A crop-spraying contractor that builds and repairs its own fleet needs an electric hexacopter agricultural spraying drone. It treats fields that are too wet or too steep for a tractor. A crew of two brings it on a trailer, unfolds it, fills it from a 2 inch station hose and flies it many times a day. Each flight should empty a full tank.

The batteries are changed at the field edge, by hand and without tools, and one person lifts each of them. They must suit the chargers that the contractor already owns.

The drone works in mist of its own spray and is rinsed with low-pressure water every evening. The crew must be able to stop the rotors from outside their reach. No single failed plug or lead in the stop circuit may cut power to all rotors in flight. If any one rotor stops, the drone must still land under control.

| Need | Target or limit |
|---|---|
| Built per year | 24 |
| Liquid carried | 300 L, 300 kg |
| Take-off mass | at most 750 kg |
| Peak lift | at least 1.6 times take-off weight |
| Flight time, starting full and spraying | at least 6 min |
| Spray rate | at least 45 L/min |
| Batteries | 24-cell lithium, 88.8 V nominal |
| Mass of one battery | at most 30 kg |
| Span over turning rotors | at most 6 m |
| Height, ready to fly | at most 1.7 m |
| Folded for the trailer | within a 3 m circle |

# The design

**What 300 kg of liquid asks for**

My working estimate for the dry drone with batteries is 300 kg. Adding up pieces, cables and hoses comes nearer to 375 kg, so I size the lift for 675 kg, or 6,620 N. The hardest cases are full thrust with a full tank, one dead rotor, and full thrust with an empty tank, which loads the lighter dry drone with 3.2 to 4 g.

**Six pairs of rotors inside 6 m**

Six single rotors could be 1.83 m across within the span. If one stops, its opposite must be throttled too, and four then carry everything. At a lift ratio of 1.6 that takes 94% of their peak and leaves almost nothing for control. Twelve separate rotors in a flat ring, with 250 mm between tips, could be only 1.03 m across. They would sweep 10 m², against 12.4 m² for six discs of 1.62 m.

I therefore put two 1.62 m rotors on each arm, one above and one below, turning opposite ways. The span is 2 × (1,875 + 52 + 760) = 5,374 mm, and neighbouring tips clear by 251 mm.

At 2,450 rpm a pair lifts 1,115 + 825 = 1,940 N, so six lift 11,640 N, or 1.76 times the weight. With one rotor dead, its pair and the opposite pair give 825 N each. The other four need (6,620 − 1,650) / 4 = 1,243 N, which is 64% of their peak.

**Direct drive and folding blades**

Hover with a full tank takes an estimated 49 N·m per motor, and full thrust 89 N·m. The outrunners are rated 56 N·m and 100 N·m peak, so there is no gearbox. Each hollow steel shaft runs in two 6005 bearings. One takes the thrust: at 1,115 N the equivalent load is about 1.5 kN against some 11 kN rated, which gives about 3,500 h at 1,850 rpm. That leaves out side loads from gusts and forward flight, so the life is to be tested.

A 0.44 kg blade with its centre of mass 0.35 m out pulls 0.44 × 0.35 × 257² = 10 kN. Its 12 mm shoulder screw is held both below and above the blade, by a 7075 yoke and a clamp plate, so each bears about 5 kN.

**Twin-tube arms**

Full thrust bends the arm by 1,940 N × 1.4 m = 2.7 kN·m at the hub. A single 100 × 2 mm tube would see 184 MPa. Two 50 × 2 mm tubes set 140 mm apart weigh about the same. They see 64 MPa from the couple and 50 MPa from local bending between root and fold, 114 MPa together, against about 240 MPa for 6061-T6. That is for plain tube: the pin and bolt holes near the root and the sockets' ends, and fatigue over many flights a day, must still be worked out. They are bonded 50 mm deep in a milled root block, and a lighter heel block holds their inner ends. A 12 mm dowel at the top and bottom of the root block helps to pass the bending on into roof and floor.

**Folding for the trailer**

Rigid arms would need almost 4 m over the motors alone. Folding down would drive the arm into the spray boom below it, so each arm folds sideways about an upright axis, 955 mm from the centre, through 105 degrees. The folded drone fits a circle of about 2.7 m.

Two equal milled 7075 halves stand face to face. Forks and tongues stand at the height of each tube and take its pull straight across. The fold moment is 1,940 × 0.92 = 1.8 kN·m, which puts 6.4 kN on each of the two 10 mm lock pins, or 41 MPa in double shear. A switch at each pin sees its tip only with the fold shut and the pin home, and arming needs all twelve.

**Spray below the lower rotors**

An atomiser can't hang from the tip, because the lower rotor is there. A separate 28 mm boom hangs from each inner arm on two posts, at 565 and 790 mm, inside the blades' inner reach of 1,063 mm. The boom passes about 90 mm under the lower blades and has its own fold below the arm's. Six atomisers of 9 L/min give 54 L/min, and two pumps of 28 L/min feed them.

**Tank, batteries and height**

The tank lies low between the skids, 1,292 mm long and 484 mm wide, with a sump in the middle of its floor. At 24 a year, rotational moulding in HDPE suits a hollow body of this size. It asks for an even 5 mm wall, generous radii and grooves that stiffen the sides. Two straps over foam take up the scatter of the moulding.

Three batteries of the same total mass would be 33 kg each, so I use four of 25 kg. They lie in one layer between tank and hub; a second layer would raise the drone to about 1.83 m. Eight would bring 775 kg, over the limit. Each slides up a ramp onto a floating plug, and its own catch drops into the tray.

On bare skids the cross members would clear the ground by only 5 mm, and a forced landing may not find level ground. A runner of 100 mm square tube, welded under each skid, lifts them to 105 mm, clear of most stones and ruts. With a full tank the two press on the soil with 6,620 N / 0.212 m² = 31 kPa, about as much as the boot of a walking person. Their ends slope at 45 degrees and are closed with plates, so that they slide and don't scoop up mud. How deep a landing drives them into a wet field is to be tested.

**Power that survives a fault**

Hover draws about 1,425 A. Three docks can carry that at 475 A each against 500 A rated, so a lost battery still allows a landing. Two contactors feed one copper ring, and a second ring is the return. Each contactor is rated 800 A, and 1,800 A for 30 s. With a battery lost, one of them carries 950 A, so the drone must land at once. With a contactor lost, the other draws on its own two batteries only, with 713 A through each dock, which is rated 1,000 A for 30 s. Either landing must be over within 30 s, which has to be timed from working height before release.

The stop circuit has two channels that share no plug or lead, and each holds one contactor. A radio stop opens both from outside the rotors. Its aerial stands on a fixed mast through one hollow rotor shaft, clear of tank and frame.

**How the pieces are made**

Hub plates, walls, tray and guards are laser-cut, and bent where needed. That needs no tooling, but asks for one thickness and open bends. Blocks and fold halves are milled, round pieces turned, and tubes sawn and drilled in jigs. Tees and boom joints are printed in nylon powder, which allows sockets and clamp lugs in one piece. The skid frame is welded from 6061 tube and coated afterwards.

**Cables and hoses**

Three 25 mm² phase leads run inside each arm tube. An open coil in the inner tube gives the slack that the fold draws. Bonded webs keep the leads off the cross bolts and stop the bolts crushing the tubes. Boom hoses and atomiser leads run inside the booms.

**Assembly and service**

The frame is welded first. The hub floor is fitted out aside and screwed to the legs, then the inner arms are lowered on. Tray, tank and pump shelves follow, then walls and roof, outer arms, batteries and propellers. A motor comes off its plugs without its leads, and the roof lifts off with two aerial plugs undone.

**Check against the brief**

- Volume: 24 a year suits these processes; not costed.
- Liquid: 300 L below the filler's mouth by estimate, without baffles; to be tested by filling once they are in.
- Take-off mass: met on the higher estimate, 675 kg; to be weighed.
- Peak lift: 1.76 on that mass; thrust to be tested.
- Flight time: 80% of 184 Ah at a constant 1,425 A gives 6.2 min; to be tested.
- Spray rate: 54 L/min by ratings, which empties the tank in 5.6 min, within the flight; to be tested through the hoses.
- Batteries: met, 24 cells, 88.8 V, 25 kg, changed without tools; the chargers' plugs are still to be matched to the battery's socket.
- Span: met, 5.37 m. Height: met, 1.63 m over the aerial. Folded: met, about 2.7 m.
- Filling: met, the strainer leaves 107 mm for the 2 inch hose.
- Stop from outside the rotors, and faults in its circuit: met in the layout; radio range to be tested.
- Landing with a dead rotor: enough lift on paper; to be tested.
- Spray mist and rinsing: to be tested, since the hub is vented and relies on sealed units.
- Wet or steep fields: 31 kPa on the soil, with the sinking to be tested; the slope on which the drone stands without tipping, full or empty, is not worked out yet.

Some weak spots remain. The welded legs bear about 3.8 kN fore and aft (633 N × 921 mm / 2 on each gives 97 MPa), so a landing with forward speed can bend them. Diagonal braces from legs to skids must prevent that, sized for a landing speed still to be set. The tank has no baffles. It needs them, since surging liquid can upset the drone; their shape and the litres they cost must be worked out. Hover uses 87% of the motors' rated torque, so their temperature must be measured over flights in close succession. There is one flight controller, and its failure is not covered. A second one must take over; how the throttle leads change over has to be worked out and tested. Folded arms have no stay and must be strapped. A latch at each fold must catch the arm, so that it can't swing into the crew.

The model that follows has none of this yet. Open points:

- Release for flight waits for braces, baffles, the second controller, the sum for the arms' holes and fatigue, and the timed landing.
- Release for the trailer waits for the latches.
- The added mass must fit the 0.2 min that the flight time has to spare.

design.py (build123d, millimetres) builds the pieces and their assembly, and ends with product, the parts list, where each made piece names the folder of its shop programs. Its other words: bodies: what moves as one, the first standing still; joins: how the copies of a body hold; joints: a tree, each at 0 in the pose drawn; stops: copies that meet at the end of a range; cables: drawn only; order: each copy with the way it comes from, and how far; show: about six seconds of the product at work; carries: the load of its use; yearly: how many are made in a year; spec: the ratings, loads, sizes and flows of such a product; drives: what moves each axis; tools: tool points with their payload; balances: it walks, flies, swims or balances. Part 1 of 5:

FILE: design.py
"""Six-arm coaxial spraying drone with a 300 L tank."""

import functools
import math

from build123d import *

# The skids run along x and the front is +x. In an arm's frame x points outward and z = 0 lies midway between its tubes.

# ---------------------------------------------------------------- sizes

ARMS = range(6)
ARM_ANGLES = [30 + 60 * k for k in ARMS]
BAY_ANGLES = [60 * k for k in ARMS]
FRONT_ARMS = (0, 5)
ARM_Z, FOLD_X, ROTOR_X = 1215, 955, 1875
FOLD_RANGE = 105  # sideways, against a flat stop
UPPER_PARK = (7, 4, -23, 1, -4, 20)
LOWER_PARK = (2, -8, -8, 58, -13, -10)
SIDES = (1, -1)
BOND = 0.2  # glue gap on a diameter
EAR_T = 3  # under the screws of a case
LEAD_IN, SLIP, DOWEL_PRESS = 0.5, 0.1, 0.02
PITCH = {3: 0.5, 4: 0.7, 5: 0.8, 6: 1, 8: 1.25, 10: 1.5}
TAP_DRILL = {3: 2.5, 4: 3.3, 5: 4.2, 6: 5, 8: 6.8, 10: 8.5}
CLEAR = {3: 3.4, 4: 4.5, 5: 5.5, 6: 6.6, 8: 9}
SHEAR = {6: 6.2, 8: 8.2}  # close holes for bolts in shear


def polar(radius, angle):
    return radius * math.cos(math.radians(angle)), radius * math.sin(math.radians(angle))


def turned(points, angles):
    """The points, repeated at each angle about z."""
    return [tuple(Vector(*p).rotate(Axis.Z, a))[:2] for a in angles for p in points]


def corners(x, y):
    return [(x, y), (-x, y), (-x, -y), (x, -y)]


# Arm tubes
TUBE_D, TUBE_WALL, TUBE_Z = 50, 2, 70
TUBE_BORE = TUBE_D + BOND
HEEL_X, ROOT_X, TIP_END = 215, 475, 1908

# Hub
FLOOR_Z, ROOF_Z, FLOOR_T, ROOF_T = 1055, 1335, 6, 4
ROOF_CORNER, FLOOR_CORNER = (520, 55), (477, 55)
ROOF_HOLE, WINDOW_R, WINDOW = 290, 370, (110, 270)
HATCH_R, HATCH, HATCH_CUT, HATCH_SCREW_Y = 240, (66, 96, 14), (44, 64), 41  # four of the roof's pads are hatches, over the terminals below
AERIAL_BAYS, AERIAL, AERIAL_PLUG_X, AERIAL_HOLE = (2, 5), (80, 96, 14), -36, 6  # the other two are flat aerials, 480 apart for the heading
WALL_T, WALL_CORNER_Y, WALL_END_Y, WALL_GAP = 1.5, 56.5, 27, 0.5
SLOTS, SLOT, SLOT_PITCH = 6, (20, 190), 50
WALL_SCREWS = [(y, z) for y in (40, -40) for z in (58, -105)]
BLOCK_T, ROOT_W, HEEL_W = 20, 110, 68
BLOCK_TOP, BLOCK_BOTTOM = ROOF_Z - ARM_Z, FLOOR_Z - ARM_Z
BLOCK_SCREWS = [(ROOT_X - BLOCK_T / 2, s * 40) for s in SIDES] + [(HEEL_X + BLOCK_T / 2, s * 24) for s in SIDES]
BLOCK_TAP = 19
ROOT_BOSS = (58, 30)  # lengthens each tube's bond to 50
ROOT_PIN, ROOT_PIN_Y = (8, 30), 20  # one through each wall of a tube
ROOT_DOWEL, ROOT_DOWEL_SEAT = (12, 18), 14  # one at each end of a root block takes the arm's 7 kN of shear into roof and floor
ROOT_DOWELS = turned([(ROOT_X - BLOCK_T / 2, 0)], ARM_ANGLES)
ROOT_POCKETS, ROOT_POCKET_DEPTH = [(0, 96, 72), (-119, 56, 34)], 16  # z, width, height
HEEL_WINDOWS, POCKET_R = [(0, 52, 74), (-126, 28, 48)], 9
SWITCH_LEAD_D, SWITCH_LEAD_Y, SWITCH_LEAD_Z = 8, -20, -23  # the way of the pin switches' lead through a root block

# Arm fold
WEB_T, WEB_W, WEB_WINDOW, CORNER_R = 18, 72, (40, 44), 10.5
GABLE_T, GABLE_FOOT, GABLE_Z = 5, 112, 150
RIB_T, RIB_X, RIB_Z, RIB_LAND = 6, 36, 94, 4
KNUCKLE_T, TONGUE_T, KNUCKLE_GAP = 11.8, 24, 1.1  # a fork and a tongue stand on each side of each tube, and take its pull straight across
TONGUE_Z = [TUBE_Z - TONGUE_T / 2, TUBE_Z + TONGUE_T / 2]
HEAD_LOW, HEAD_TOP = TONGUE_Z[0] - KNUCKLE_GAP - KNUCKLE_T, TONGUE_Z[1] + KNUCKLE_GAP + KNUCKLE_T
KNUCKLES = {1: [(HEAD_LOW, HEAD_LOW + KNUCKLE_T), (HEAD_TOP - KNUCKLE_T, HEAD_TOP)], -1: [TONGUE_Z]}  # for each side, from what height to what
PIVOT_Y, KNUCKLE_R, KNUCKLE_FILLET, STOP_GAP, NOTCH_R = 50, 11, 2.5, 0.2, 3
FACE_GAP, SOCKET_SUNK = 0.15, 0.4  # face and sockets stand back from the pins' plane, so that the lock pins always enter
FOLD_PIN, FOLD_SHANK, FOLD_THREAD = 10, 50, (8, 13)  # the folds' ISO 7379 shoulder screws, and the lock pins' grip
BUSH_D, BUSH_L, BUSH_FLANGE = 12, 12, (18, 1)  # ISO 3547
SWITCH_D, SWITCH_L, SWITCH_Y, SWITCH_Z = 8, 30, -PIVOT_Y, 37.5  # each faces a lock pin's tip beyond its balls, which is there only with the fold shut and the pin home
SWITCH_X = -FOLD_PIN / 2 - 0.6
SOCKET_D, SOCKET_BODY, SOCKET_L, SOCKET_COLLAR, SOCKET_LIP = 58, 56, 120, (64, 4), (44, 3)
SOCKET_NUT, SOCKET_PITCH, NUT_SLOTS, NUT_SLOT_D = (68, 8), 1, 4, 4  # clamps the web against the collar, with threadlocker
SOCKET_BOLTS, FLAT_W, FLAT_Z = (55, 82, 109), 12, 27.5
STAY_L = 2 * (TUBE_Z - FLAT_Z)
INNER_L = FOLD_X - SOCKET_LIP[1] - HEEL_X
OUTER_X = FOLD_X + SOCKET_LIP[1]
OUTER_L = TIP_END - OUTER_X
SPACER_X, SPACER_T, SPACER_D, SPACER_WAIST = (1380, 1772), 14, 58, 24
SPACER_COLLAR = (55, 13)  # on both faces: the bond is 40 long
INSERT_D = TUBE_D - 2 * TUBE_WALL - 2 * BOND  # where bolts cross a tube, a bonded web bears their clamping force and guards the leads
GUARD_WEB, TIP_WEB = (9, 12, SHEAR[6] + 0.2), (10, 9, SHEAR[8])  # thickness, length beyond the end bolts, holes
COIL_X, COIL_TURNS = (250, 700), 3  # in each inner tube the leads lie in an open coil, which gives the 63 that the fold draws
RIBBON_Y = 10  # the leads cross the fold one above the other, all on the hinge's side of the bolts

# Arm tip
TIP_BLOCK, TIP_BLOCK_L, TIP_PAD, TIP_CROWN = 62, 108, 20, (12, 28)
TIP_BOLTS = (-18, 18)
CHEEK_T, CHEEK_Z, CHEEK_Y, CHEEK_END, CHEEK_WAIST, CHEEK_FLARE = 4, 116, 68, 50, (28, 30), 100
CHEEK_HOLE, CHEEK_SLOT, CHEEK_SLOT_Z, CHEEK_BEND = 22, (36, 10), 88, 5
MOTOR_SCREWS = corners(35, 54)
MOUNT_T, MOUNT_D = 3, 164
ROD_X, ROD_D, ROD_TAP, ROD_EDGE, ROD_HEAD_HOLE = 75, 12, 14, 0.4, 11
MOTOR_Z = CHEEK_Z + MOUNT_T
# The two cups on a front tip: radius and height of their outsides, from the rim that faces the other cup
SHROUDS = {1: [(89, 14), (104, 56), (104, 110), (93, 140)], -1: [(88, 18), (97, 42), (97, 84), (88, 114)]}
SHROUD_T, SHROUD_BLEND, SHROUD_MOUTH, SHROUD_RIB = 2.5, 50, CHEEK_Y + 1, (5, 60)
SHROUD_NOTCH, SHROUD_NOTCH_AT = 50, (13, 84)  # in the lower cup, for the lamp's stalk
GUARD_SCREW, GUARD_PAD, GUARD_WELL = (-55, 84), (24, 4), 12
GUARD_POST_D, GUARD_STUD, GUARD_FLATS = 12, 9, (10, 8)
GUARD_POST_L = SHROUD_MOUTH - TIP_BLOCK / 2
STALK_D, STALK_BORE, STALK_L, STALK_LEAN, STALK_TOP, STALK_SADDLE = 12, 6.8, 82, 30, (15, -90), (18, 22)
STALK_TURNS = (-20, 20, 65, -65, 65, -65)  # how far each stalk is set round its tie rod, off its arm
LAMP_BAR, LAMP_NOSE, LAMP_STUD = (15, 48), (11, 26), (8, 10)
MAST_ARM, MAST_D, MAST_BORE, MAST_L, MAST_THREAD = 2, 12, 6, 200, (10, 1, 11)  # it stands still inside the upper rotor's hollow shaft
MAST_HOLE, MAST_Z = MAST_THREAD[0] + SLIP, TUBE_Z + TIP_CROWN[1]  # on the other tips the hole drains the tube
TIP_WEB_HOLE = 10.5  # for the mast
RADIAL, RADIAL_Z, AERIAL_HUB, AERIAL_ROD = (11, 170), 22, (36, 44), (18, 112)

# Motor, from its mounting face
MOTOR_D, BASE_D, BASE_T, PILOT_D, PILOT_H = 170, 164, 10, 56, 3
TOWER_D, TOWER_H, TOWER_FLAT, SHOULDER_D, SHOULDER_H = 62, 69, 29, 74, 17
BEARING, BEARING_SPLIT, BEARING_LAND, BEARING_SEAT = (25, 47, 12), 32, 42, 46.98  # the bearings' polymer bands grow with the warm seat, and keep their grip
BEARING_Z = (-PILOT_H, TOWER_H - BEARING[2])
PRELOAD = 0.1  # each spacer is faced this much shorter than its measured land: the nut then takes up the end play that the press fits leave
LEAD_X, LEAD_PITCH, LEAD_SLOT_W, PLUG_D = 59, 14, 14, 10
LEAD_HOLES = [(LEAD_X, i * LEAD_PITCH) for i in (-1, 0, 1)]
PLUG_Z = -MOUNT_T - 2  # the mouths of the stator's three bullet sockets
VENTS, VENT_D = [polar(62, s * 33) for s in SIDES], 18
SPOKE_R, SPOKE_GAP, SPOKE_ARCS = 60, 28, [(83, 14), (149, 62), (263, 14)]  # air windows between the screws: where each begins, and its sweep
STATOR_D, STATOR_Z, WINDING_D, WINDING_H = 154, (SHOULDER_H, SHOULDER_H + 48), (112, 148), 5
AIR_GAP, YOKE_D, RING_Z = 0.7, 164, (13, 77)
CAP_Z, CAP_TOP, BOSS_D, BOSS_TOP, CAP_PLAY = 75, 85, 64, 90, 0.05
RIM_D, RIM_Z = 150, STATOR_Z[1] + 1  # the cap's rim reaches down into the magnet ring, which is screwed to it
FAN_SLOTS, FAN_W, FAN_DEPTH, FAN_CELL = 12, 14, 7, [(41, 0), (67, -8), (67, 8)]  # cells and slots under the cap fling the cooling air out over the ring
RING_SCREWS = [Rot(0, 0, 60 * i + 180 / FAN_SLOTS) * Pos(MOTOR_D / 2 - 0.2, 0, (RIM_Z + RING_Z[1]) / 2) * Rot(0, 90, 0) for i in range(6)]
TRIM_SCREWS = [(s * 40, 0) for s in SIDES]  # in the cap, beside the yoke; they take the weights that balance it
SHAFT_D, CAP_BORE, SHAFT_BORE, SHAFT_HEAD, SHAFT_THREAD, SHAFT_END = 25.01, 24.97, 14, (32, 5), (20, 1), -15

# Propeller
BLADE_Y, EYE_R, EYE_T, NECK_L, BLADE_HOLE = 52, 22, 14, 27, 12.2
PIN_D, PIN_THREAD = 12, (10, 16)  # the blades' ISO 7379 shoulder screws
YOKE_T, WASHER_T, CLAMP_T, BLADE_GAP = 19, 1, 6, 0.3
WAVE, WAVE_GAP = (13, 24, 0.5), 0.7  # a thin wave spring washer, 1.6 high when free, presses each blade between its washers
YOKE_H = YOKE_T + EYE_T + 2 * WASHER_T + WAVE_GAP
BLADE_SHANK, NUT_POCKET = 30, 24  # the shoulder of an ISO 7379 screw goes right through the yoke's land; a pinned castle nut lies under it
CASTLE, CASTLE_PIN, CASTLE_PIN_Z = (16, 8, 12, 2.8), (2.5, 16), 9.5  # DIN 935 M10: across flats, full thread, height, slots
PIN_SEAT = BLADE_SHANK - CLAMP_T - (YOKE_H - YOKE_T)
YOKE_BLOCK = 2 * (BLADE_Y - EYE_R - BLADE_GAP)
CLAMP_SCREWS, CLAMP_HOLE = corners(13, 21), 22
YOKE_DOWELS, YOKE_DOWEL, YOKE_DOWEL_SEAT = [(0, s * 26) for s in SIDES], (6, 14), 8  # they clock the yoke and carry the motor's torque
BLADE_Z = BOSS_TOP + YOKE_T + WASHER_T + EYE_T / 2
BLADE_EDGE = 1.4
# Along the span: chord, share of it ahead of the axis, thickness, pitch angle, and how far the section has become an aerofoil
BLADE_ROWS = [(30, 41, 0.5, 11, 0, 0), (52, 49, 0.48, 11.3, 7, 0.25), (76, 75, 0.44, 11.5, 15, 0.7), (104, 98, 0.4, 11, 21.5, 0.95),
              (144, 107, 0.38, 10.5, 24.5, 1), (200, 107, 0.38, 10, 23.5, 1), (280, 101, 0.38, 9, 20.5, 1), (370, 91, 0.38, 8, 18, 1),
              (470, 81, 0.38, 7, 16, 1), (570, 70, 0.38, 6, 14.5, 1), (650, 61, 0.38, 5, 13.5, 1), (705, 54, 0.37, 4.4, 13, 1),
              (738, 47, 0.35, 3.8, 12.5, 1), (760, 33, 0.3, 3, 12, 1)]
# Control points of half a section, as shares of chord and half thickness, and the camber that goes with them
OVAL, AEROFOIL = [(0, 0), (0, 1.05), (0.5, 1.1), (0.96, 1), (1, 0)], [(0, 0), (0, 1.05), (0.25, 1.4), (0.6, 0.45), (1, 0)]
CAMBER = [0, 0, 0.04, 0.035, 0]

# Spray booms
BOOM_D, BOOM_WALL, BOOM_Z, BOOM_X, POST_X = 28, 1, -370, 530, (565, 790)
TEE_L, TEE_WALL, TEE_DEPTH, TEE_LUG, SLIT, COLLAR_PLAY = 36, 4.5, 30, (18, 15), 2, 0.1
SADDLE_Y, SADDLE_EAR, TEE_CAP_T = 35, (14, 7.5), 12  # an arm tee is screwed to a cap that is bonded on the arm, so that it can't turn
TEE_EAR, WIDE_WASHER = (18, 14), (15, 1.2)  # the washers spread each screw's load on the nylon
EAR_TOP = SADDLE_EAR[1] + SLIT / 2
POST_TOP, POST_BOTTOM = -TUBE_Z - TUBE_D / 2 - 6, BOOM_Z + BOOM_D / 2 + 6
JOINT_D, JOINT_L, JOINT_BUTT, JOINT_BORE, JOINT_FLARE = 35, 44, 12, 18, 1.5  # the bore's lip is rounded for the hose
JOINT_Y, JOINT_R, JOINT_H, TONGUE_H, JOINT_PLAY, JOINT_PIN = 17.5, 6, 24.6, 11, 0.3, 5
JOINT_GRIP, FORK_HOLE = 25, JOINT_PIN + 0.03  # for a 5 x 25 ball-lock pin: the fork is lower than its grip, and reamed to 5 H11 so that its balls catch
DROP_X, DROP_LEAN, DROP_D, DROP_WALL, DROP_SPAN, DROP_NECK = 1822, 7, 22, 1.5, (85, 255), (32, 120)
BRACKET_X, BOOM_STOP, CHANNEL_D, CHANNEL_R = (-70, 42), -36, 18, 34
INNER_BOOM_L = FOLD_X - JOINT_BUTT - BOOM_X
OUTER_BOOM_L = DROP_X + BOOM_STOP - FOLD_X - JOINT_BUTT
DROP_L = DROP_SPAN[1] - DROP_SPAN[0]
ATOMISER_L, ATOMISER_D, ATOMISER_SOCKET, ATOMISER_BODY, DISC_D = 112, 34, 24, 42, 58

# Skid frame
SKID_D, SKID_WALL, SKID_L, SKID_Y = 40, 3, 1160, 420
RUNNER, RUNNER_WALL, RUNNER_L = 100, 3, 1260  # a square tube under each skid stands on the ground, z = 0, and keeps the cross members clear of stones and ruts
SKID_Z = RUNNER + SKID_D / 2
RUNNER_TOE, TOE_VENT = (135, 97, 3), (50, 8)  # a plate closes each sloping end; its hole vents the runner for welding, and drains it
LEG_D, LEG_WALL, LEG_X, LEG_TOP_Y = SKID_D, SKID_WALL, 335, 219  # as welded, the six bear 3.8 kN fore and aft
LEG_TIP = 7  # the points of a leg's notch are sawn off this far over the skid's axis
PAD, PAD_T, PAD_SCREWS = (90, 56), 8, corners(35, 17)
PAD_Z = FLOOR_Z - FLOOR_T - PAD_T
PADS = [(0, s * SKID_Y) for s in SIDES] + corners(LEG_X, LEG_TOP_Y)
LEG_RISE = PAD_Z - SKID_Z
LEG_LEAN = math.degrees(math.atan2(SKID_Y - LEG_TOP_Y, LEG_RISE))
CORNER_LEG_L = math.hypot(SKID_Y - LEG_TOP_Y, LEG_RISE)
CROSS, CROSS_WALL, CROSS_X, CROSS_END = 30, 3, (165, 412), SKID_Y - 14
DECK_Z = SKID_Z + CROSS / 2
BEARER, BEARER_WALL, BEARER_L, BEARER_Y = (25, 50), 1.5, 1200, 115  # two under the tank's floor tie the cross members together and carry the pumps
SUMP_GUARD_T, SUMP_GUARD_H, SUMP_GUARD_L = 3, 16, 2 * CROSS_X[0] - CROSS - 4  # a pan under the sump; its edges are welded under the bearers
HOSE_GUARD_T, HOSE_GUARD, HOSE_GUARD_X = 2, (56, 20), (CROSS_X[0] - CROSS / 2, 590)  # a channel under each suction hose and cock

# Tank
TANK_W, TANK_WALL, TANK_EDGE, TANK_CORNER, TANK_FOOT, TANK_STEP_R = 484, 5, 52, 54, 12, 16
TANK_X, UPPER_X, TANK_TOP, NOSE_X, NOSE_Z = 440, 432, 805, 646, (290, 710)
GROOVE_X, GROOVE_FLOOR, GROOVE_DEPTH, GROOVE_SLOPE, GROOVE_R = (-275, -165, -55, 55, 165, 275), 44, 20, 55, 14
TANK_BOTTOM = DECK_Z + BEARER[1]
TANK_MID = (TANK_BOTTOM + TANK_TOP) / 2
FILLER_X, FILLER_HOLE, FILLER_FLANGE, FILLER_THREAD, FILLER_H, FILLER_BORE = 522, 122, (146, 5), (130, 6), 78, 110  # a hand or a 2 inch hose goes in
FILLER_CAP, CAP_DEPTH, CAP_FLUTES, FLUTE = (160, 32), 27, 12, (16, 5)  # off in four turns, with flutes for a wet glove
GASKET_T, GASKET_SQUEEZE, STRAINER_RIM = 5, 0.3, (114, 2)
THREAD_Z, BREATHER_X = FILLER_H - 26, 337  # 300 L stand under the mouth of the neck; the level gauge is at the other end
SUMP, SUMP_CORNER, SUMP_R, SUMP_Z, SUMP_HOLE = (220, 192, 48), 25, 8, 162, 22  # in the middle of the floor; it lies between the bearers and keys the tank sideways
SUMP_X = SUMP[0] / 2
SPIGOT_FLANGE, SPIGOT_L, BARB_D, SPIGOT_BORE, SPIGOT_PILOT = (32, 5), 36, 25, 18, 4
STRAP_W, STRAP_T, STRAP_FOOT, STRAP_SCREW_Y = 25, 1.5, 256, 243
FOAM, FOAM_GAP, STRAP_PLAY = (STRAP_W, 340, 25), 17, 3  # a foam strip under each strap takes up the moulding's scatter of 6 each way
RIVET_NUT_D, RIVET_NUT_L, RIVET_NUT_HEAD = 9, 14.5, (13, 1.5)
STRAP_Y, STRAP_R = TANK_W / 2 - GROOVE_DEPTH + STRAP_PLAY, TANK_EDGE - GROOVE_DEPTH
STRAP_BOTTOM, STRAP_TOP = DECK_Z + RIVET_NUT_HEAD[1], TANK_TOP - GROOVE_DEPTH + FOAM_GAP
SHELF_T, SHELF_X, SHELF_END, SHELF_SKIRT, SHELF_SCREWS = 3, TANK_X + 4, 616, 38, (470, 580)  # a channel over the bearers' ends
SHIM, SHELF_SLOT = (18, 2), 11  # shims, chosen to suit the welded frame, fill the shelf's play once it is pushed up to the tank
SHELF_TOP, SHELF_Y, SHELF_SCREW_Z = TANK_BOTTOM + SHELF_T, BEARER_Y + BEARER[0] / 2 + RIVET_NUT_HEAD[1] + SHIM[1], DECK_Z + BEARER[1] / 2
CHOCK, CHOCK_T = (24, 30), 12
PUMP_X, PUMP_SCREWS, METER_Y, METER_SCREWS, FOOT_T = 564, corners(38, 34), 92, [(s * 26, 0) for s in SIDES], 9
COCK_THREAD, COCK_HOLE = (26, 1.5), 32
RADAR_AT, RADAR_SCREWS, RADAR_WINDOW = (482, -60), [(0, s * 32) for s in SIDES], 42

# Packs and electrics, all
PACK, PACK_GAP, PACK_SOCKET, PACK_SOCKET_Z = (360, 195, 209), 1.5, (12, 64, 30), 50
PACK_FOOT, PACK_BROW = 240, 25  # its face is raked back from under the brow, so that the space over the tank's shoulder stays open
GRIP, GRIP_Z, GRIP_ROOM, BAR_X = (35, 120, 18), 115, 28, 125  # a well in the pack's face: room behind its bar, width, the bar; room above and below
CATCH, CATCH_X, CATCH_OUT = (12, 30), 26, 12
DOCK, DOCK_SCREWS, DOCK_STUDS, DOCK_PORT = (36, 100, 80), [(18, s * 38) for s in SIDES], [(18, s * 22) for s in SIDES], (29, 0)
TRAY_T, TRAY_L, TRAY_Z, TRAY_FLANGE = 3, 540, 829, 238
RAMP, RAMP_ANGLE = (40, 50), 22
DIVIDER_T, DIVIDER_FLANGE, DIVIDER_FOOT, DIVIDER_NOTCH = 2, 21, 30, 170  # it hangs the tray's middle from the hub floor
DIVIDER_WINDOW_X, DIVIDER_WINDOW, DIVIDER_SCREWS = 175, 130, [(s * x, 12) for s in SIDES for x in (119, 170)]
RAIL, RAIL_X, RAIL_Y, RAIL_SCREWS = (16, 10), (60, 410), 112, (80, 380)  # one over each pack holds it down, with 1 of play
LANE_Y = TRAY_T / 2 + PACK_GAP + PACK[1] / 2
TRAY_Y, PACK_X = LANE_Y + PACK[1] / 2 + PACK_GAP, DOCK[0] + PACK[0] / 2
PACK_AT = corners(PACK_X, LANE_Y)
TRAY_SCREWS = [(s * x, t * 222) for x in (55, 255) for s in SIDES for t in SIDES]
TRAY_NOTCHES, TRAY_NOTCH_Z = [(-152, 160), (0, 76), (152, 160)], 50  # x and width of the gaps beside its hangers
TRAY_WINDOW, TRAY_WINDOW_X, DRIVER_HOLE = (160, 130), 140, 12  # a driver reaches the heel blocks' screws and the divider's through them
FLOOR_HOLE, LEAD_HOLE, STOP_AT, STOP_HOLE = 130, 20, (-92, 402), 22.3
WHIPS = [(104, 395), (-104, -395)]  # the radio's two aerials, under the floor
LEAD_AT = turned([(330, 272), (66, 425), (-330, 272)], (0, 180))  # where each boom's lead leaves the hub
BUS_T, BUS_POST_H, MINUS_BUS, PLUS_BUS, BUS_W = 4, 20, 91, 147, 26
ESC, ESC_R, ESC_Y, ESC_SCREWS = (104, 64, 46), 362, 64, [(s * 58, 0) for s in SIDES]
FUSE_BOX, FUSE_LID = (100, 56, 24), (72, 50, 10)  # between each two controllers, with its lid toward the roof's window
BOX, BOX_R, BOX_SCREWS = (84, 60), 224, [(0, s * 37) for s in SIDES]
FLOOR_WINDOWS = [(BOX_R, 0, 66, 44), (ESC_R, 0, 82, 40), *[(ESC_R, s * ESC_Y, 88, 50) for s in SIDES]]  # the units' cases cover them
CONTACTOR_BAYS, SPRAY_BAYS, AVIONICS_BAYS = (0, 3), (1, 4), (2, 5)
# Each heavy lead has an M8 stud of its own on its ring: the angles at which they stand
STUD, LUG_T = (8, 20), 3.5
PACK_STUDS, RETURN_STUDS = (30, 150, 210, 330), [BAY_ANGLES[(k + (s > 0)) % 6] - 13 * s for k in ARMS for s in SIDES]
MAIN_STUDS, FEED_STUDS = [BAY_ANGLES[k] + 21 * s for k in CONTACTOR_BAYS for s in SIDES], [a + 10 for a in BAY_ANGLES]
MINUS_STUDS, PLUS_STUDS = turned([(MINUS_BUS, 0)], [*PACK_STUDS, *RETURN_STUDS]), turned([(PLUS_BUS, 0)], MAIN_STUDS + FEED_STUDS)
PILLAR_H = 165
PILLARS = turned([(124, 0)], (38, 158, 218, 338))
AVIONICS_D, AVIONICS_T = 274, 4
AVIONICS_Z = FLOOR_Z + PILLAR_H + AVIONICS_T
BOARD, BOARD_T, BOARD_AT, BOARD_SCREWS, STANDOFF_H = (130, 62), 1.6, (0, -68), [(x, s * 26) for x in (-60, 0, 60) for s in SIDES], 10
STANDOFF_D, BOARD_R = 4.2, 3
ARM_PLUGS = [(47.5 - 19 * k, 17) for k in ARMS]
BOARD_PLUGS = {name: (x, -17) for name, x in (("feed 1", -56), ("coil 1", -45), ("stop 1", -32), ("remote 1", -17), ("arming", 0),
                                              ("remote 2", 17), ("stop 2", 32), ("coil 2", 45), ("feed 2", 56))}
COVER, COVER_AT, COVER_WALL, COVER_LAND, COVER_R, COVER_SCREWS = (138, 100, 38), (0, -53), 2.5, 7, 6, corners(45, 63)  # inside sizes
SEAL_T, SEAL_GAP = 3, 2
ENTRY, ENTRY_AT = (114, 18), (0, -20)  # the leads come up through the deck, inside the cover
ENTRY_HOLES = [(49.5 - 9 * i, 4) for i in range(12)] + [(-48 + 12 * i, -4) for i in range(len(BOARD_PLUGS))]
PILOT_AT, GNSS_AT, RADIO_AT, REMOTE_AT = (0, 50), (-104, 8), (102, 8), (0, 106)
PILOT_SCREWS, REMOTE_SCREWS = ([(s * x, 0) for s in SIDES] for x in (52, 37))
GNSS_SCREWS, RADIO_SCREWS = ([(0, s * y) for s in SIDES] for y in (31, 29))
MANIFOLD_Y, MANIFOLD_SCREWS, MANIFOLD_H = 305, [(s * 12, s * -12) for s in SIDES], 24


def shifted(points, at):
    return [(x + at[0], y + at[1]) for x, y in points]


CONTROLLER_SCREWS = turned([p for s in SIDES for p in shifted(ESC_SCREWS, (ESC_R, s * ESC_Y))], BAY_ANGLES)
FUSE_SCREWS, RAIL_HOLES = turned(shifted(ESC_SCREWS, (ESC_R, 0)), BAY_ANGLES), [p for x in RAIL_SCREWS for p in corners(x, RAIL_Y)]
BUS_POSTS = turned([(MINUS_BUS, 0), (PLUS_BUS, 0)], BAY_ANGLES)
FLOOR_TAPS = {
    4: CONTROLLER_SCREWS + FUSE_SCREWS + RAIL_HOLES,
    5: turned(shifted(BOX_SCREWS, (BOX_R, 0)), BAY_ANGLES) + turned(shifted(MANIFOLD_SCREWS, (0, MANIFOLD_Y)), (0, 180)),
    6: BUS_POSTS + DIVIDER_SCREWS,
}
HATCH_EARS = [(0, s * HATCH_SCREW_Y) for s in SIDES]
ROOF_TAPS = turned(shifted(HATCH_EARS, (HATCH_R, 0)), BAY_ANGLES)
HATCH_ANGLES, AERIAL_ANGLES = ([a for k, a in enumerate(BAY_ANGLES) if (k in AERIAL_BAYS) == aerial] for aerial in (False, True))
SHELF_HOLES = shifted(PUMP_SCREWS, (PUMP_X, 0)) + shifted(METER_SCREWS, (PUMP_X, METER_Y)) + shifted(RADAR_SCREWS, RADAR_AT)
DOCK_HOLES = turned([p for s in SIDES for p in shifted(DOCK_SCREWS, (0, s * LANE_Y))], (0, 180))
AVIONICS_TAPS = shifted(PILOT_SCREWS, PILOT_AT) + shifted(GNSS_SCREWS, GNSS_AT) + shifted(RADIO_SCREWS, RADIO_AT) + shifted(REMOTE_SCREWS, REMOTE_AT)
COVER_TAPS = shifted(COVER_SCREWS, COVER_AT)

# ---------------------------------------------------------------- sketches and features that pieces share


def half_section(*points):
    """Half of a round piece's section, as (diameter, z)."""
    with BuildSketch(Plane.XZ) as section:
        with BuildLine():
            Polyline(*[(d / 2, z) for d, z in points], close=True)
        make_face()
    return section.sketch


def bent_section(plane, points, thickness, radii):
    """Sheet of one thickness along a middle line, with these inside radii at its corners."""
    with BuildSketch(plane) as section:
        with BuildLine():
            FilletPolyline(*points, radius=[r + thickness / 2 for r in radii])
        trace(line_width=thickness)
    return section.sketch


def bores(plane, points, d, depth):
    """Round holes that go into the plane."""
    with Locations(*[plane * Pos(x, y) for x, y in points]):
        Cylinder(d / 2, depth, align=(Align.CENTER, Align.CENTER, Align.MAX), mode=Mode.SUBTRACT)


def drilled_depth(d, depth):
    return depth + 3 * PITCH[d]


def blind_taps(plane, points, d, depth):
    bores(plane, points, d, depth)
    bores(plane, points, TAP_DRILL[d], drilled_depth(d, depth))


def dowel_holes(plane, points, d, depth):
    """Reamed tight for a dowel; the drill goes a little deeper, and leaves its point."""
    drill = d - 0.3
    bores(plane, points, d - DOWEL_PRESS, depth)
    bores(plane, points, drill, depth + 0.5)
    with Locations(*[plane * Pos(x, y, -depth - 0.5) for x, y in points]):
        Cone(0, drill / 2, 0.3 * drill, align=DOWN, mode=Mode.SUBTRACT)


def countersinks(plane, points, d, depth):
    """For ISO 10642 screws, whose heads lie flush with the plane."""
    bores(plane, points, CLEAR[d], depth)
    with Locations(*[plane * Pos(x, y, 0.5) for x, y in points]):
        Cone(d / 2, 1.12 * d + 0.5, 0.62 * d + 0.5, align=DOWN, mode=Mode.SUBTRACT)


def lead_in(part, d, length=LEAD_IN, where=lambda edge: True):
    """Chamfers the round edges of that diameter."""
    chamfer([e for e in part.edges().filter_by(GeomType.CIRCLE) if abs(2 * e.radius - d) < 0.01 and where(e)], length)


UP = (Align.CENTER, Align.CENTER, Align.MIN)
DOWN = (Align.CENTER, Align.CENTER, Align.MAX)
ORIGIN = [(0, 0)]
TUBES = [(0, s * TUBE_Z) for s in SIDES]


def top(z):
    return Plane.XY.offset(z)


def bottom(z):
    return Plane((0, 0, z), (1, 0, 0), (0, 0, -1))


def side(y):
    """The face at y that looks toward -y, with x and z as its axes."""
    return Plane.XZ.offset(-y)


# ---------------------------------------------------------------- hub


def hub_outline(corner, radius):
    with BuildSketch() as outline:
        Polygon(*turned([(corner[0], -corner[1]), corner], ARM_ANGLES), align=None)
        fillet(outline.vertices(), radius)
    return outline.sketch


def make_roof():
    with BuildPart() as roof:
        with BuildSketch():
            add(hub_outline(ROOF_CORNER, 60))
            Circle(ROOF_HOLE / 2, mode=Mode.SUBTRACT)
            with PolarLocations(WINDOW_R, len(ARMS)):
                RectangleRounded(*WINDOW, 8, mode=Mode.SUBTRACT)
            with Locations(*[Rot(0, 0, a) * Pos(HATCH_R, 0) for a in HATCH_ANGLES]):
                RectangleRounded(*HATCH_CUT, 4, mode=Mode.SUBTRACT)
        extrude(amount=ROOF_T)
        face = top(ROOF_T)
        bores(face, turned(BLOCK_SCREWS, ARM_ANGLES), CLEAR[8], ROOF_T)
        bores(face, ROOT_DOWELS, ROOT_DOWEL[0] + SLIP, ROOF_T)
        bores(face, ROOF_TAPS, 4, ROOF_T)
        bores(face, turned([(HATCH_R + AERIAL_PLUG_X, 0)], AERIAL_ANGLES), AERIAL_HOLE, ROOF_T)
    return roof.part


def roof_pad(size, radius):
    """A raised case, held from above by two sunk screws."""
    with BuildPart() as pad:
        with BuildSketch():
            RectangleRounded(*size[:2], radius)
        extrude(amount=size[2], taper=6)
        bores(top(size[2]), HATCH_EARS, 8, size[2] - EAR_T)
        bores(top(EAR_T), HATCH_EARS, CLEAR[4], EAR_T)
    return pad.part


def make_hatch():
    with BuildPart() as hatch:
        add(roof_pad(HATCH, 6))
        with BuildSketch():
            RectangleRounded(HATCH[0] - 8, HATCH_CUT[1] + 4, 4)
        extrude(amount=HATCH[2] - 2.5, mode=Mode.SUBTRACT)
    return hatch.part


def make_floor():
    with BuildPart() as floor:
        with BuildSketch():
            add(hub_outline(FLOOR_CORNER, 4))
            for x, y, long, wide in FLOOR_WINDOWS:
                with Locations(*[Rot(0, 0, a) * Pos(x, y) for a in BAY_ANGLES]):
                    RectangleRounded(long, wide, 8, mode=Mode.SUBTRACT)
        extrude(amount=FLOOR_T)
        face = top(FLOOR_T)
        bores(face, ORIGIN, FLOOR_HOLE, FLOOR_T)
        bores(face, turned(BLOCK_SCREWS, ARM_ANGLES), CLEAR[8], FLOOR_T)
        bores(face, [p for at in PADS for p in shifted(PAD_SCREWS, at)] + TRAY_SCREWS + PILLARS + WHIPS, CLEAR[6], FLOOR_T)
        bores(face, ROOT_DOWELS, ROOT_DOWEL[0] + SLIP, FLOOR_T)
        bores(face, LEAD_AT, LEAD_HOLE, FLOOR_T)
        bores(face, [STOP_AT], STOP_HOLE, FLOOR_T)
        for d, points in FLOOR_TAPS.items():
            bores(face, points, d, FLOOR_T)
    return floor.part


def wall_line():
    """The wall's middle line in its bay: each end is bent onto a root block."""
    x, y = ROOT_X + WALL_T / 2, WALL_CORNER_Y + WALL_T / 2 * math.tan(math.radians(15))
    return turned([(x, WALL_END_Y), (x, y)], [-30]) + turned([(x, -y), (x, -WALL_END_Y)], [30])


WALL_H = ROOF_Z - FLOOR_Z - 2 * WALL_GAP
WALL_MID = (BLOCK_TOP + BLOCK_BOTTOM) / 2


def make_hub_wall():
    with BuildPart() as wall:
        extrude(bent_section(top(WALL_MID), wall_line(), WALL_T, [WALL_T] * 2), amount=WALL_H / 2, both=True, dir=(0, 0, 1))
        with BuildSketch(Plane.YZ):
            with Locations((0, WALL_MID)), GridLocations(SLOT_PITCH, 0, SLOTS, 1):
                SlotOverall(SLOT[1], SLOT[0], rotation=90)
        extrude(amount=ROOT_X, mode=Mode.SUBTRACT)
        for s in SIDES:
            flange = Plane(Rot(0, 0, -30 * s) * Plane.YZ.offset(ROOT_X + WALL_T).location)
            bores(flange, [p for p in WALL_SCREWS if s * p[0] > 0], CLEAR[5], WALL_T)
    return wall.part


def hub_block(width, screw_y, boss=None):
    """A block between floor and roof that both tubes pass through; x = 0 is its inner face."""
    with BuildPart() as block:
        with BuildSketch(Plane.YZ):
            with Locations((0, WALL_MID)):
                Rectangle(width, BLOCK_TOP - BLOCK_BOTTOM)
        extrude(amount=BLOCK_T)
        if boss:
            with BuildSketch(Plane.YZ):
                with Locations(*TUBES):
                    Circle(boss[0] / 2)
            extrude(amount=-boss[1])
        bores(Plane.YZ.offset(BLOCK_T), TUBES, TUBE_BORE, 3 * BLOCK_T)
        lead_in(block, TUBE_BORE)
        for face in (top(BLOCK_TOP), bottom(BLOCK_BOTTOM)):
            blind_taps(face, [(BLOCK_T / 2, s * screw_y) for s in SIDES], 8, BLOCK_TAP)
    return block.part


def pockets(rows):
    with BuildSketch(Plane.YZ) as outlines:
        for z, width, height in rows:
            with Locations((0, z)):
                RectangleRounded(width, height, POCKET_R)
    return outlines.sketch


def make_root_block():
    with BuildPart() as block:
        add(hub_block(ROOT_W, BLOCK_SCREWS[0][1], ROOT_BOSS))
        extrude(pockets(ROOT_POCKETS), amount=ROOT_POCKET_DEPTH, mode=Mode.SUBTRACT)
        bores(Plane.YZ.offset(BLOCK_T), WALL_SCREWS, 5, BLOCK_T)
        bores(Plane.YZ.offset(BLOCK_T), [(SWITCH_LEAD_Y, SWITCH_LEAD_Z)], SWITCH_LEAD_D, BLOCK_T)
        bores(side(-ROOT_W / 2), [(BLOCK_T / 2, z) for _, z in TUBES], ROOT_PIN[0] - DOWEL_PRESS, ROOT_W)
        for face in (top(BLOCK_TOP), bottom(BLOCK_BOTTOM)):
            dowel_holes(face, [(BLOCK_T / 2, 0)], ROOT_DOWEL[0], ROOT_DOWEL_SEAT)
    return block.part


def make_heel_block():
    with BuildPart() as block:
        add(hub_block(HEEL_W, BLOCK_SCREWS[2][1]))
        extrude(pockets(HEEL_WINDOWS), amount=BLOCK_T, mode=Mode.SUBTRACT)
        bores(side(-HEEL_W / 2), [(BLOCK_T / 2, z) for _, z in TUBES], 8, HEEL_W)
    return block.part


# ---------------------------------------------------------------- arms


def tube(d, wall, length):
    """A length of tube along x, from x = 0."""
    with BuildPart() as piece:
        with BuildSketch(Plane.YZ):
            Circle(d / 2)
            Circle(d / 2 - wall, mode=Mode.SUBTRACT)
        extrude(amount=length)
    return piece.part


INNER_UPRIGHT, INNER_LEVEL = [FOLD_X - HEEL_X - x for x in SOCKET_BOLTS], [BLOCK_T / 2, ROOT_X - BLOCK_T / 2 - HEEL_X]
OUTER_UPRIGHT, OUTER_LEVEL = [x - SOCKET_LIP[1] for x in SOCKET_BOLTS], [ROTOR_X + x - OUTER_X for x in TIP_BOLTS]


def arm_tube(length, upright, level):
    with BuildPart() as piece:
        add(tube(TUBE_D, TUBE_WALL, length))
        bores(top(TUBE_D / 2), [(x, 0) for x in upright], SHEAR[6], TUBE_D)
        bores(side(-TUBE_D / 2), [(x, 0) for x in level], SHEAR[8], TUBE_D)
    return piece.part


def make_inner_tube():
    return arm_tube(INNER_L, INNER_UPRIGHT, INNER_LEVEL)


def make_outer_tube():
    with BuildPart() as piece:
        add(arm_tube(OUTER_L, OUTER_UPRIGHT, OUTER_LEVEL))
        bores(top(TUBE_D / 2), [(ROTOR_X - OUTER_X, 0)], MAST_HOLE, TUBE_D)
    return piece.part


def insert_outline(bolts, web):
    thick, nose, _ = web
    with BuildSketch() as outline:
        with Locations(((max(bolts) + min(bolts)) / 2, 0)):
            SlotOverall(max(bolts) - min(bolts) + 2 * nose, thick)
    return outline.sketch


def tube_insert(bolts, web):
    """A smooth web round a row of bolts, which lie along z. Its edges are crowned to the tube's bore."""
    with BuildPart() as piece:
        extrude(insert_outline(bolts, web), amount=TUBE_D / 2, both=True)
        Cylinder(INSERT_D / 2, 4 * SOCKET_L, rotation=(0, 90, 0), mode=Mode.INTERSECT)
        bores(top(TUBE_D / 2), [(x, 0) for x in bolts], web[2], TUBE_D)
    return piece.part


GUARD_BOLTS = [-x for x in SOCKET_BOLTS]


def make_bolt_guard():
    """The insert at a socket's three bolts; x = 0 is the fold."""
    return tube_insert(GUARD_BOLTS, GUARD_WEB)


def make_tip_insert():
    """The insert at a tip block's two bolts; x = 0 is the rotor axis."""
    with BuildPart() as piece:
        add(tube_insert(TIP_BOLTS, TIP_WEB))
        bores(side(-TIP_WEB[0] / 2), ORIGIN, TIP_WEB_HOLE, TIP_WEB[0])
    return piece.part


def flank(pivot_y, radius, depth):
    """A knuckle's flank leans in, so that it lies flat on the other half's notch at the end of the fold: its two ends."""
    lean = math.radians(FOLD_RANGE - 90)
    x, y = -radius * math.sin(lean), pivot_y + radius * math.cos(lean)
    return (x, y), (-depth, y - (depth + x) * math.tan(lean))


def knuckle_plan(pivot_y, radius, depth, *back, blend=0):
    """Seen along the pins, which stand on x = 0: two round knuckles, the mating face, the flanks, and the corners behind them."""
    half = [(-FACE_GAP, pivot_y), *flank(pivot_y, radius, depth), *back]
    with BuildSketch() as plan:
        Polygon(*half, *[(x, -y) for x, y in reversed(half)], align=None)
        with Locations((0, pivot_y), (0, -pivot_y)):
            Circle(radius)
        if blend:
            fillet([v for v in plan.vertices() if abs(v.X + FACE_GAP) < 0.01 and abs(v.Y) < pivot_y], blend)
    return plan.sketch


def flange_outline(ear):
    """Seen along the arm: ears that reach so far to each side, and a gable above and below."""
    with BuildSketch() as outline:
        Rectangle(WEB_W, 2 * GABLE_Z)
        Rectangle(2 * ear, 2 * HEAD_TOP)
        fillet([v for v in outline.vertices() if math.dist((abs(v.X), abs(v.Y)), (WEB_W / 2, HEAD_TOP)) < 0.01], CORNER_R)
    return outline.sketch


def notches(s):
    """Between and beyond the knuckles of that side: from what height to what."""
    ends = [z for span in KNUCKLES[s] for z in span] + [GABLE_FOOT + CORNER_R]
    ends = [-z for z in reversed(ends)] + ends
    return list(zip(ends[::2], ends[1::2]))


SWITCHES = [(SWITCH_Y, s * SWITCH_Z) for s in SIDES]


def make_fold_half():
    """Inner and outer half are alike. On +y it has two forks, on -y two tongues, which take the bushes."""
    with BuildPart() as half:
        extrude(knuckle_plan(PIVOT_Y, KNUCKLE_R, WEB_T, blend=KNUCKLE_FILLET), amount=GABLE_FOOT, dir=(0, 0, 1))
        extrude(Plane.YZ * flange_outline(2 * PIVOT_Y), amount=RIB_X, both=True, mode=Mode.INTERSECT)
        with BuildSketch(Plane.XZ):
            Polygon((-FACE_GAP, RIB_Z), (-FACE_GAP, GABLE_Z), (-GABLE_T, GABLE_Z), (-RIB_X, RIB_Z + RIB_LAND), (-RIB_X, RIB_Z), align=None)
        extrude(amount=WEB_W / 2, both=True)
        for depth, foot in ((WEB_T, TUBE_Z), (GABLE_T, GABLE_FOOT)):  # two ribs stay
            with BuildSketch(Plane.YZ.offset(-depth)):
                with Locations((0, foot)):
                    RectangleRounded(WEB_W - 2 * RIB_T, GABLE_Z, CORNER_R, align=(Align.CENTER, Align.MIN))
            extrude(amount=-RIB_X, mode=Mode.SUBTRACT)
        mirror(about=Plane.XY)
        with BuildSketch(Plane.YZ.offset(-KNUCKLE_R - STOP_GAP)):
            for s in SIDES:
                for low, high in notches(s):
                    with Locations((s * WEB_W, (low + high) / 2)):
                        RectangleRounded(WEB_W, high - low, NOTCH_R)
        extrude(amount=3 * KNUCKLE_R, mode=Mode.SUBTRACT)
        bores(top(HEAD_TOP), [(0, PIVOT_Y)], FOLD_PIN, 2 * HEAD_TOP)
        bores(top(HEAD_TOP), [(0, -PIVOT_Y)], BUSH_D, 2 * HEAD_TOP)
        lead_in(half, FOLD_PIN, where=lambda e: abs(e.center().Z) > HEAD_TOP - 1)
        lead_in(half, BUSH_D, where=lambda e: abs(e.center().Z) > TUBE_Z)
        with BuildSketch(Plane.YZ):
            RectangleRounded(*WEB_WINDOW, CORNER_R)
        extrude(amount=-WEB_T, mode=Mode.SUBTRACT)
        bores(Plane.YZ, TUBES, SOCKET_D, WEB_T)
        bores(Plane.YZ, TUBES, SOCKET_COLLAR[0] + BOND, SOCKET_COLLAR[1])
        lead_in(half, SOCKET_COLLAR[0] + BOND, where=lambda e: e.center().X > -1)
        bores(Plane.YZ, SWITCHES, SWITCH_D, WEB_T)
    return half.part


SOCKET_SEAT, SOCKET_THREAD = SOCKET_D - 0.05, (WEB_T - 2.5, WEB_T + SOCKET_NUT[1] + 1.5)  # from the relief to the thread's end
SOCKET_OUTSIDE = [(SOCKET_COLLAR[0] - 1, SOCKET_SUNK), (SOCKET_COLLAR[0], SOCKET_SUNK + 0.5), SOCKET_COLLAR, (SOCKET_SEAT, SOCKET_COLLAR[1]),
                  (SOCKET_SEAT, SOCKET_THREAD[0]), (SOCKET_D - 1.6, SOCKET_THREAD[0]), (SOCKET_D - 1.6, WEB_T - 0.5), (SOCKET_SEAT, WEB_T + 0.3),
                  (SOCKET_SEAT, SOCKET_THREAD[1] - 1), (SOCKET_BODY, SOCKET_THREAD[1]), (SOCKET_BODY, SOCKET_L - 1), (SOCKET_BODY - 2, SOCKET_L)]
SOCKET_INSIDE = [(TUBE_BORE + 2, SOCKET_L), (TUBE_BORE, SOCKET_L - 1), (TUBE_BORE, SOCKET_LIP[1]), SOCKET_LIP, (SOCKET_LIP[0], SOCKET_SUNK + 1),
                 (SOCKET_LIP[0] + 2, SOCKET_SUNK)]


def make_tube_socket():
    with BuildPart() as socket:
        revolve(half_section(*SOCKET_OUTSIDE, *SOCKET_INSIDE), Axis.Z)
        for s in SIDES:
            seat = Plane((s * SOCKET_BODY / 2, 0, 0), (0, 0, 1), (s, 0, 0))
            with Locations(*[seat * Pos(z, 0) for z in SOCKET_BOLTS]):  # flats for the stays and the screws' heads
                Box(FLAT_W, SOCKET_BODY, SOCKET_BODY / 2 - FLAT_Z, align=DOWN, mode=Mode.SUBTRACT)
            bores(seat, [(z, 0) for z in SOCKET_BOLTS], SHEAR[6], SOCKET_BODY / 2)
    return socket.part

def make_socket_nut():
    d, high = SOCKET_NUT
    with BuildPart() as piece:
        Cylinder(d / 2, high, align=UP)
        lead_in(piece, d)
        bores(top(high), ORIGIN, SOCKET_D, high)
        with PolarLocations(d / 2, NUT_SLOTS, 45):  # for a hook spanner
            Cylinder(NUT_SLOT_D / 2, high, align=UP, mode=Mode.SUBTRACT)
    return piece.part


def tapped_rod(length):
    """A round stay on z = 0, tapped M6 at both ends."""
    with BuildPart() as rod:
        Cylinder(ROD_D / 2, length, align=UP)
        lead_in(rod, ROD_D, ROD_EDGE)
        for face in (top(length), bottom(0)):
            blind_taps(face, ORIGIN, 6, ROD_TAP)
    return rod.part


def make_socket_stay():
    return tapped_rod(STAY_L)


def spacer_outline():
    with BuildSketch() as outline:
        with Locations(*TUBES):
            Circle(SPACER_D / 2)
        Rectangle(SPACER_WAIST, 2 * TUBE_Z)
        fillet([v for v in outline.vertices() if abs(abs(v.X) - SPACER_WAIST / 2) < 0.01], 14)
    return outline.sketch


def make_tube_spacer():
    d, reach = SPACER_COLLAR
    with BuildPart() as spacer:
        extrude(spacer_outline(), amount=SPACER_T)
        with Locations(*[(x, y, SPACER_T / 2) for x, y in TUBES]):
            Cylinder(d / 2, SPACER_T + 2 * reach)
        bores(top(SPACER_T + reach), TUBES, TUBE_BORE, SPACER_T + 2 * reach)
        lead_in(spacer, TUBE_BORE)
    return spacer.part


TIP_BLOCK_X = TIP_END - TIP_BLOCK_L - ROTOR_X


def tip_block_outline():
    """A sleeve round the tube, with a pad for a cheek on each side."""
    quarter = [(TIP_BLOCK / 2, TIP_PAD), (TIP_PAD, TIP_PAD), TIP_CROWN]
    return turned(quarter + [(-y, z) for y, z in reversed(quarter)], (0, 180))


def make_tip_block():
    """x = 0 is the rotor axis."""
    with BuildPart() as block:
        with BuildSketch(Plane.YZ.offset(TIP_BLOCK_X)):
            Polygon(*tip_block_outline(), align=None)
            Circle(TUBE_BORE / 2, mode=Mode.SUBTRACT)
        extrude(amount=TIP_BLOCK_L)
        lead_in(block, TUBE_BORE)
        bores(side(-TIP_BLOCK / 2), [(x, 0) for x in TIP_BOLTS], SHEAR[8], TIP_BLOCK)
        bores(side(-TIP_BLOCK / 2), [(GUARD_SCREW[0], GUARD_SCREW[1] - TUBE_Z)], 6, TIP_BLOCK)
        bores(top(TIP_CROWN[1]), ORIGIN, MAST_HOLE, 2 * TIP_CROWN[1])
    return block.part


def cheek_outline(reach):
    """The cheek from the side, out to that height, with its holes."""
    quarter = [CHEEK_WAIST, (CHEEK_END, CHEEK_FLARE), (CHEEK_END, reach)]
    half = [(x, -z) for x, z in reversed(quarter)] + quarter
    with BuildSketch() as outline:
        Polygon(*half, *[(-x, -z) for x, z in half], align=None)
        fillet([v for v in outline.vertices() if abs(abs(v.Y) - CHEEK_WAIST[1]) < 0.01], 40)
        Circle(CHEEK_HOLE / 2, mode=Mode.SUBTRACT)
        with Locations(*[(0, s * CHEEK_SLOT_Z) for s in SIDES]):
            SlotOverall(*CHEEK_SLOT, mode=Mode.SUBTRACT)
        with Locations(*[(x, z) for x in TIP_BOLTS for _, z in TUBES]):
            Circle(SHEAR[8] / 2, mode=Mode.SUBTRACT)
    return outline.sketch


def cheek_line():
    y, z = (TIP_BLOCK + CHEEK_T) / 2, CHEEK_Z - CHEEK_T / 2
    return [(CHEEK_Y, z), (y, z), (y, -z), (CHEEK_Y, -z)]


def make_tip_cheek():
    with BuildPart() as cheek:
        extrude(bent_section(Plane.YZ, cheek_line(), CHEEK_T, [CHEEK_BEND] * 2), amount=CHEEK_END, both=True, dir=(1, 0, 0))
        extrude(Plane.XZ * cheek_outline(CHEEK_Z + 1), amount=CHEEK_Y + 1, both=True, mode=Mode.INTERSECT)
        bores(top(CHEEK_Z), MOTOR_SCREWS[:2], CLEAR[8], CHEEK_T)
        bores(top(CHEEK_T - CHEEK_Z), MOTOR_SCREWS[:2], CLEAR[8], CHEEK_T)
    return cheek.part


def lead_slot(grow=0):
    """The way for a motor's three leads, which a grommet lines."""
    with BuildSketch() as slot:
        with Locations((LEAD_X, 0)):
            SlotCenterToCenter(2 * LEAD_PITCH, LEAD_SLOT_W + grow, rotation=90)
    return slot.sketch


def air_windows():
    with BuildSketch() as windows:
        for start, turn in SPOKE_ARCS:
            SlotArc(Edge.make_circle(SPOKE_R, start_angle=start, end_angle=start + turn), SPOKE_GAP)
    return windows.sketch


def make_motor_plate():
    with BuildPart() as plate:
        Cylinder(MOUNT_D / 2, MOUNT_T, align=UP)
        for points, d in ((ORIGIN, PILOT_D + 0.6), (MOTOR_SCREWS, CLEAR[8]), (VENTS, VENT_D), ([(ROD_X, 0)], CLEAR[6])):
            bores(top(MOUNT_T), points, d, MOUNT_T)
        for way_through in (lead_slot(), air_windows()):
            extrude(way_through, amount=MOUNT_T, dir=(0, 0, 1), mode=Mode.SUBTRACT)
    return plate.part


def make_tie_rod():
    return tapped_rod(2 * CHEEK_Z)


def cup(s, wall=0):
    """A shroud's outside as a full round body, or, one wall in from that, its inside."""
    line = [(r - wall, z) for r, z in SHROUDS[s]]
    with BuildPart() as body:
        with BuildSketch(Plane.XZ) as section:
            Polygon((0, line[0][1]), *line, (0, line[-1][1]), align=None)
            fillet([v for v in section.vertices() if line[0][1] + 1 < v.Y < line[-1][1] - 1], SHROUD_BLEND - wall)
        revolve(axis=Axis.Z)
    return body.part


def shroud(s):
    """A cup that is open toward the arm. Two sunk screws hold it on its posts, and a rib in its nose rests on the tie rod; z runs toward its motor."""
    (x, z), (pad, floor) = GUARD_SCREW, GUARD_PAD
    with BuildPart() as piece:
        add(cup(s))
        Box(MOTOR_D, 2 * SHROUD_MOUTH, MOTOR_D, align=(Align.MAX, Align.CENTER, Align.MIN), mode=Mode.SUBTRACT)
        fillet([e for e in piece.edges() if abs(abs(e.center().Y) - SHROUD_MOUTH) < 0.01 and e.center().X < x + pad / 2 and e.bounding_box().size.Z > 1], 1)
        with BuildPart(mode=Mode.SUBTRACT):
            add(cup(s, SHROUD_T))
            with Locations((x + pad / 2, 0)):
                Box(MOTOR_D, 2 * MOTOR_D, z + pad / 2, align=(Align.MAX, Align.CENTER, Align.MIN), mode=Mode.SUBTRACT)
            with Locations((ROD_X + ROD_D / 2, 0)):
                Box(MOTOR_D, *SHROUD_RIB, align=(Align.MIN, Align.CENTER, Align.MIN), mode=Mode.SUBTRACT)
        for t in SIDES:
            with BuildSketch(side(t * (SHROUD_MOUTH + floor))):  # the well has a pointed roof
                with Locations((x, z)):
                    Circle(GUARD_WELL / 2)
                    Rectangle(GUARD_WELL / 2, GUARD_WELL / 2, rotation=45, align=Align.MIN)
            extrude(amount=-t * MOTOR_D, mode=Mode.SUBTRACT)
        bores(side(-MOTOR_D), [GUARD_SCREW], CLEAR[6], 2 * MOTOR_D)
    return piece.part


def make_upper_shroud():
    return shroud(1)


def make_lower_shroud():
    with BuildPart() as piece:
        add(shroud(-1))
        with BuildSketch(Plane.YZ):
            with Locations(SHROUD_NOTCH_AT):
                RectangleRounded(SHROUD_NOTCH, SHROUD_NOTCH, 6, align=(Align.CENTER, Align.MIN))
        extrude(amount=MOTOR_D, mode=Mode.SUBTRACT)
    return piece.part


STALK = Pos(STALK_TOP[0], 0, STALK_TOP[1]) * Rot(0, -STALK_LEAN, 0)  # the stalk hangs along -z of this frame, in that of its tie rod


def make_lamp_stalk():
    """Its saddle stands on the lower motor plate and is bonded to the tie rod; the lamp's lead runs down inside it."""
    d, high = STALK_SADDLE
    web = [(STALK * Pos(0, 0, -along)).position for along in (STALK_D / 2, 2 * STALK_D)]
    with BuildPart() as stalk:
        with Locations((0, 0, -CHEEK_Z)):
            Cylinder(d / 2, high, align=UP)
        with BuildSketch(Plane.XZ):
            Polygon((0, web[0].Z), *[(p.X, p.Z) for p in web], (d / 2, -CHEEK_Z), (0, -CHEEK_Z), align=None)
        extrude(amount=STALK_D / 4, both=True)
        split(bisect_by=Plane.YZ)
        with Locations(STALK):
            Cylinder(STALK_D / 2, STALK_L, align=DOWN)
        bores(top(0), ORIGIN, ROD_D + BOND, CHEEK_Z)
        bores(Plane(STALK), ORIGIN, STALK_BORE, STALK_L)  # the lamp's stud forms its own thread in it
    return stalk.part


def mast_outside():
    """From the foot, which goes through a tip block, to the stud for the aerial; z = 0 is the shoulder that stands on the block."""
    d, pitch, long = MAST_THREAD
    end, core = -2 * TIP_CROWN[1] - long + 2, d - 1.6 * pitch
    return [(d - 1.4, end), (d, end + 0.7), (d, 0), (MAST_D, 0), (MAST_D, MAST_L), (core, MAST_L), (core, MAST_L + 2), (d, MAST_L + 2.8),
            (d, MAST_L + long - 0.7), (d - 1.4, MAST_L + long)]


def make_aerial_mast():
    outside = mast_outside()
    return round_part((MAST_BORE, outside[0][1]), *outside, (MAST_BORE, outside[-1][1]))


POST_OUTSIDE = [(4.6, -GUARD_STUD), (6, 0.7 - GUARD_STUD), (6, -2.3), (4.6, -1.6), (4.6, 0), (GUARD_POST_D - 1, 0), (GUARD_POST_D, 0.5),
                (GUARD_POST_D, GUARD_POST_L - 0.5), (GUARD_POST_D - 1, GUARD_POST_L)]


def make_guard_post():  # an M6 stud below, a tapped hole and spanner flats above
    with BuildPart() as post:
        revolve(half_section((0, -GUARD_STUD), *POST_OUTSIDE, (0, GUARD_POST_L)), Axis.Z)
        blind_taps(top(GUARD_POST_L), ORIGIN, 6, ROD_TAP)
        with Locations(*[(s * (GUARD_FLATS[0] + GUARD_POST_D) / 2, 0, GUARD_POST_L) for s in SIDES]):
            Box(GUARD_POST_D, GUARD_POST_D, GUARD_FLATS[1], align=DOWN, mode=Mode.SUBTRACT)
    return post.part


# ---------------------------------------------------------------- motors and propellers

BASE_BELOW = [(PILOT_D - 1, -PILOT_H), (PILOT_D, 0.5 - PILOT_H), (PILOT_D, 0), (BASE_D - 1, 0), (BASE_D, 0.5)]
BASE_ABOVE = [(BASE_D, BASE_T - 1), (BASE_D - 2, BASE_T), (SHOULDER_D, BASE_T), (SHOULDER_D, SHOULDER_H), (TOWER_D, SHOULDER_H),
              (TOWER_D, TOWER_H - 1), (TOWER_D - 2, TOWER_H)]
BASE_INSIDE = [(BEARING[1] + 1, TOWER_H), (BEARING_SEAT, TOWER_H - 0.5), (BEARING_SEAT, BEARING_Z[1]), (BEARING_LAND, BEARING_Z[1]),
               (BEARING_LAND, BEARING_Z[0] + BEARING[2]), (BEARING_SEAT, BEARING_Z[0] + BEARING[2]), (BEARING_SEAT, 0.5 - PILOT_H), (BEARING[1] + 1, -PILOT_H)]


def make_motor_base():
    with BuildPart() as base:
        revolve(half_section(*BASE_BELOW, *BASE_ABOVE, *BASE_INSIDE), Axis.Z)
        with Locations((0, TOWER_FLAT, SHOULDER_H)):  # keys the stator
            Box(TOWER_D, 10, TOWER_H, align=(Align.CENTER, Align.MIN, Align.MIN), mode=Mode.SUBTRACT)
        for points, d in ((MOTOR_SCREWS, 8), (VENTS, VENT_D), ([(ROD_X, 0)], ROD_HEAD_HOLE)):
            bores(top(BASE_T), points, d, BASE_T)
        for way_through in (lead_slot(), air_windows()):
            extrude(way_through, amount=BASE_T, dir=(0, 0, 1), mode=Mode.SUBTRACT)
    return base.part
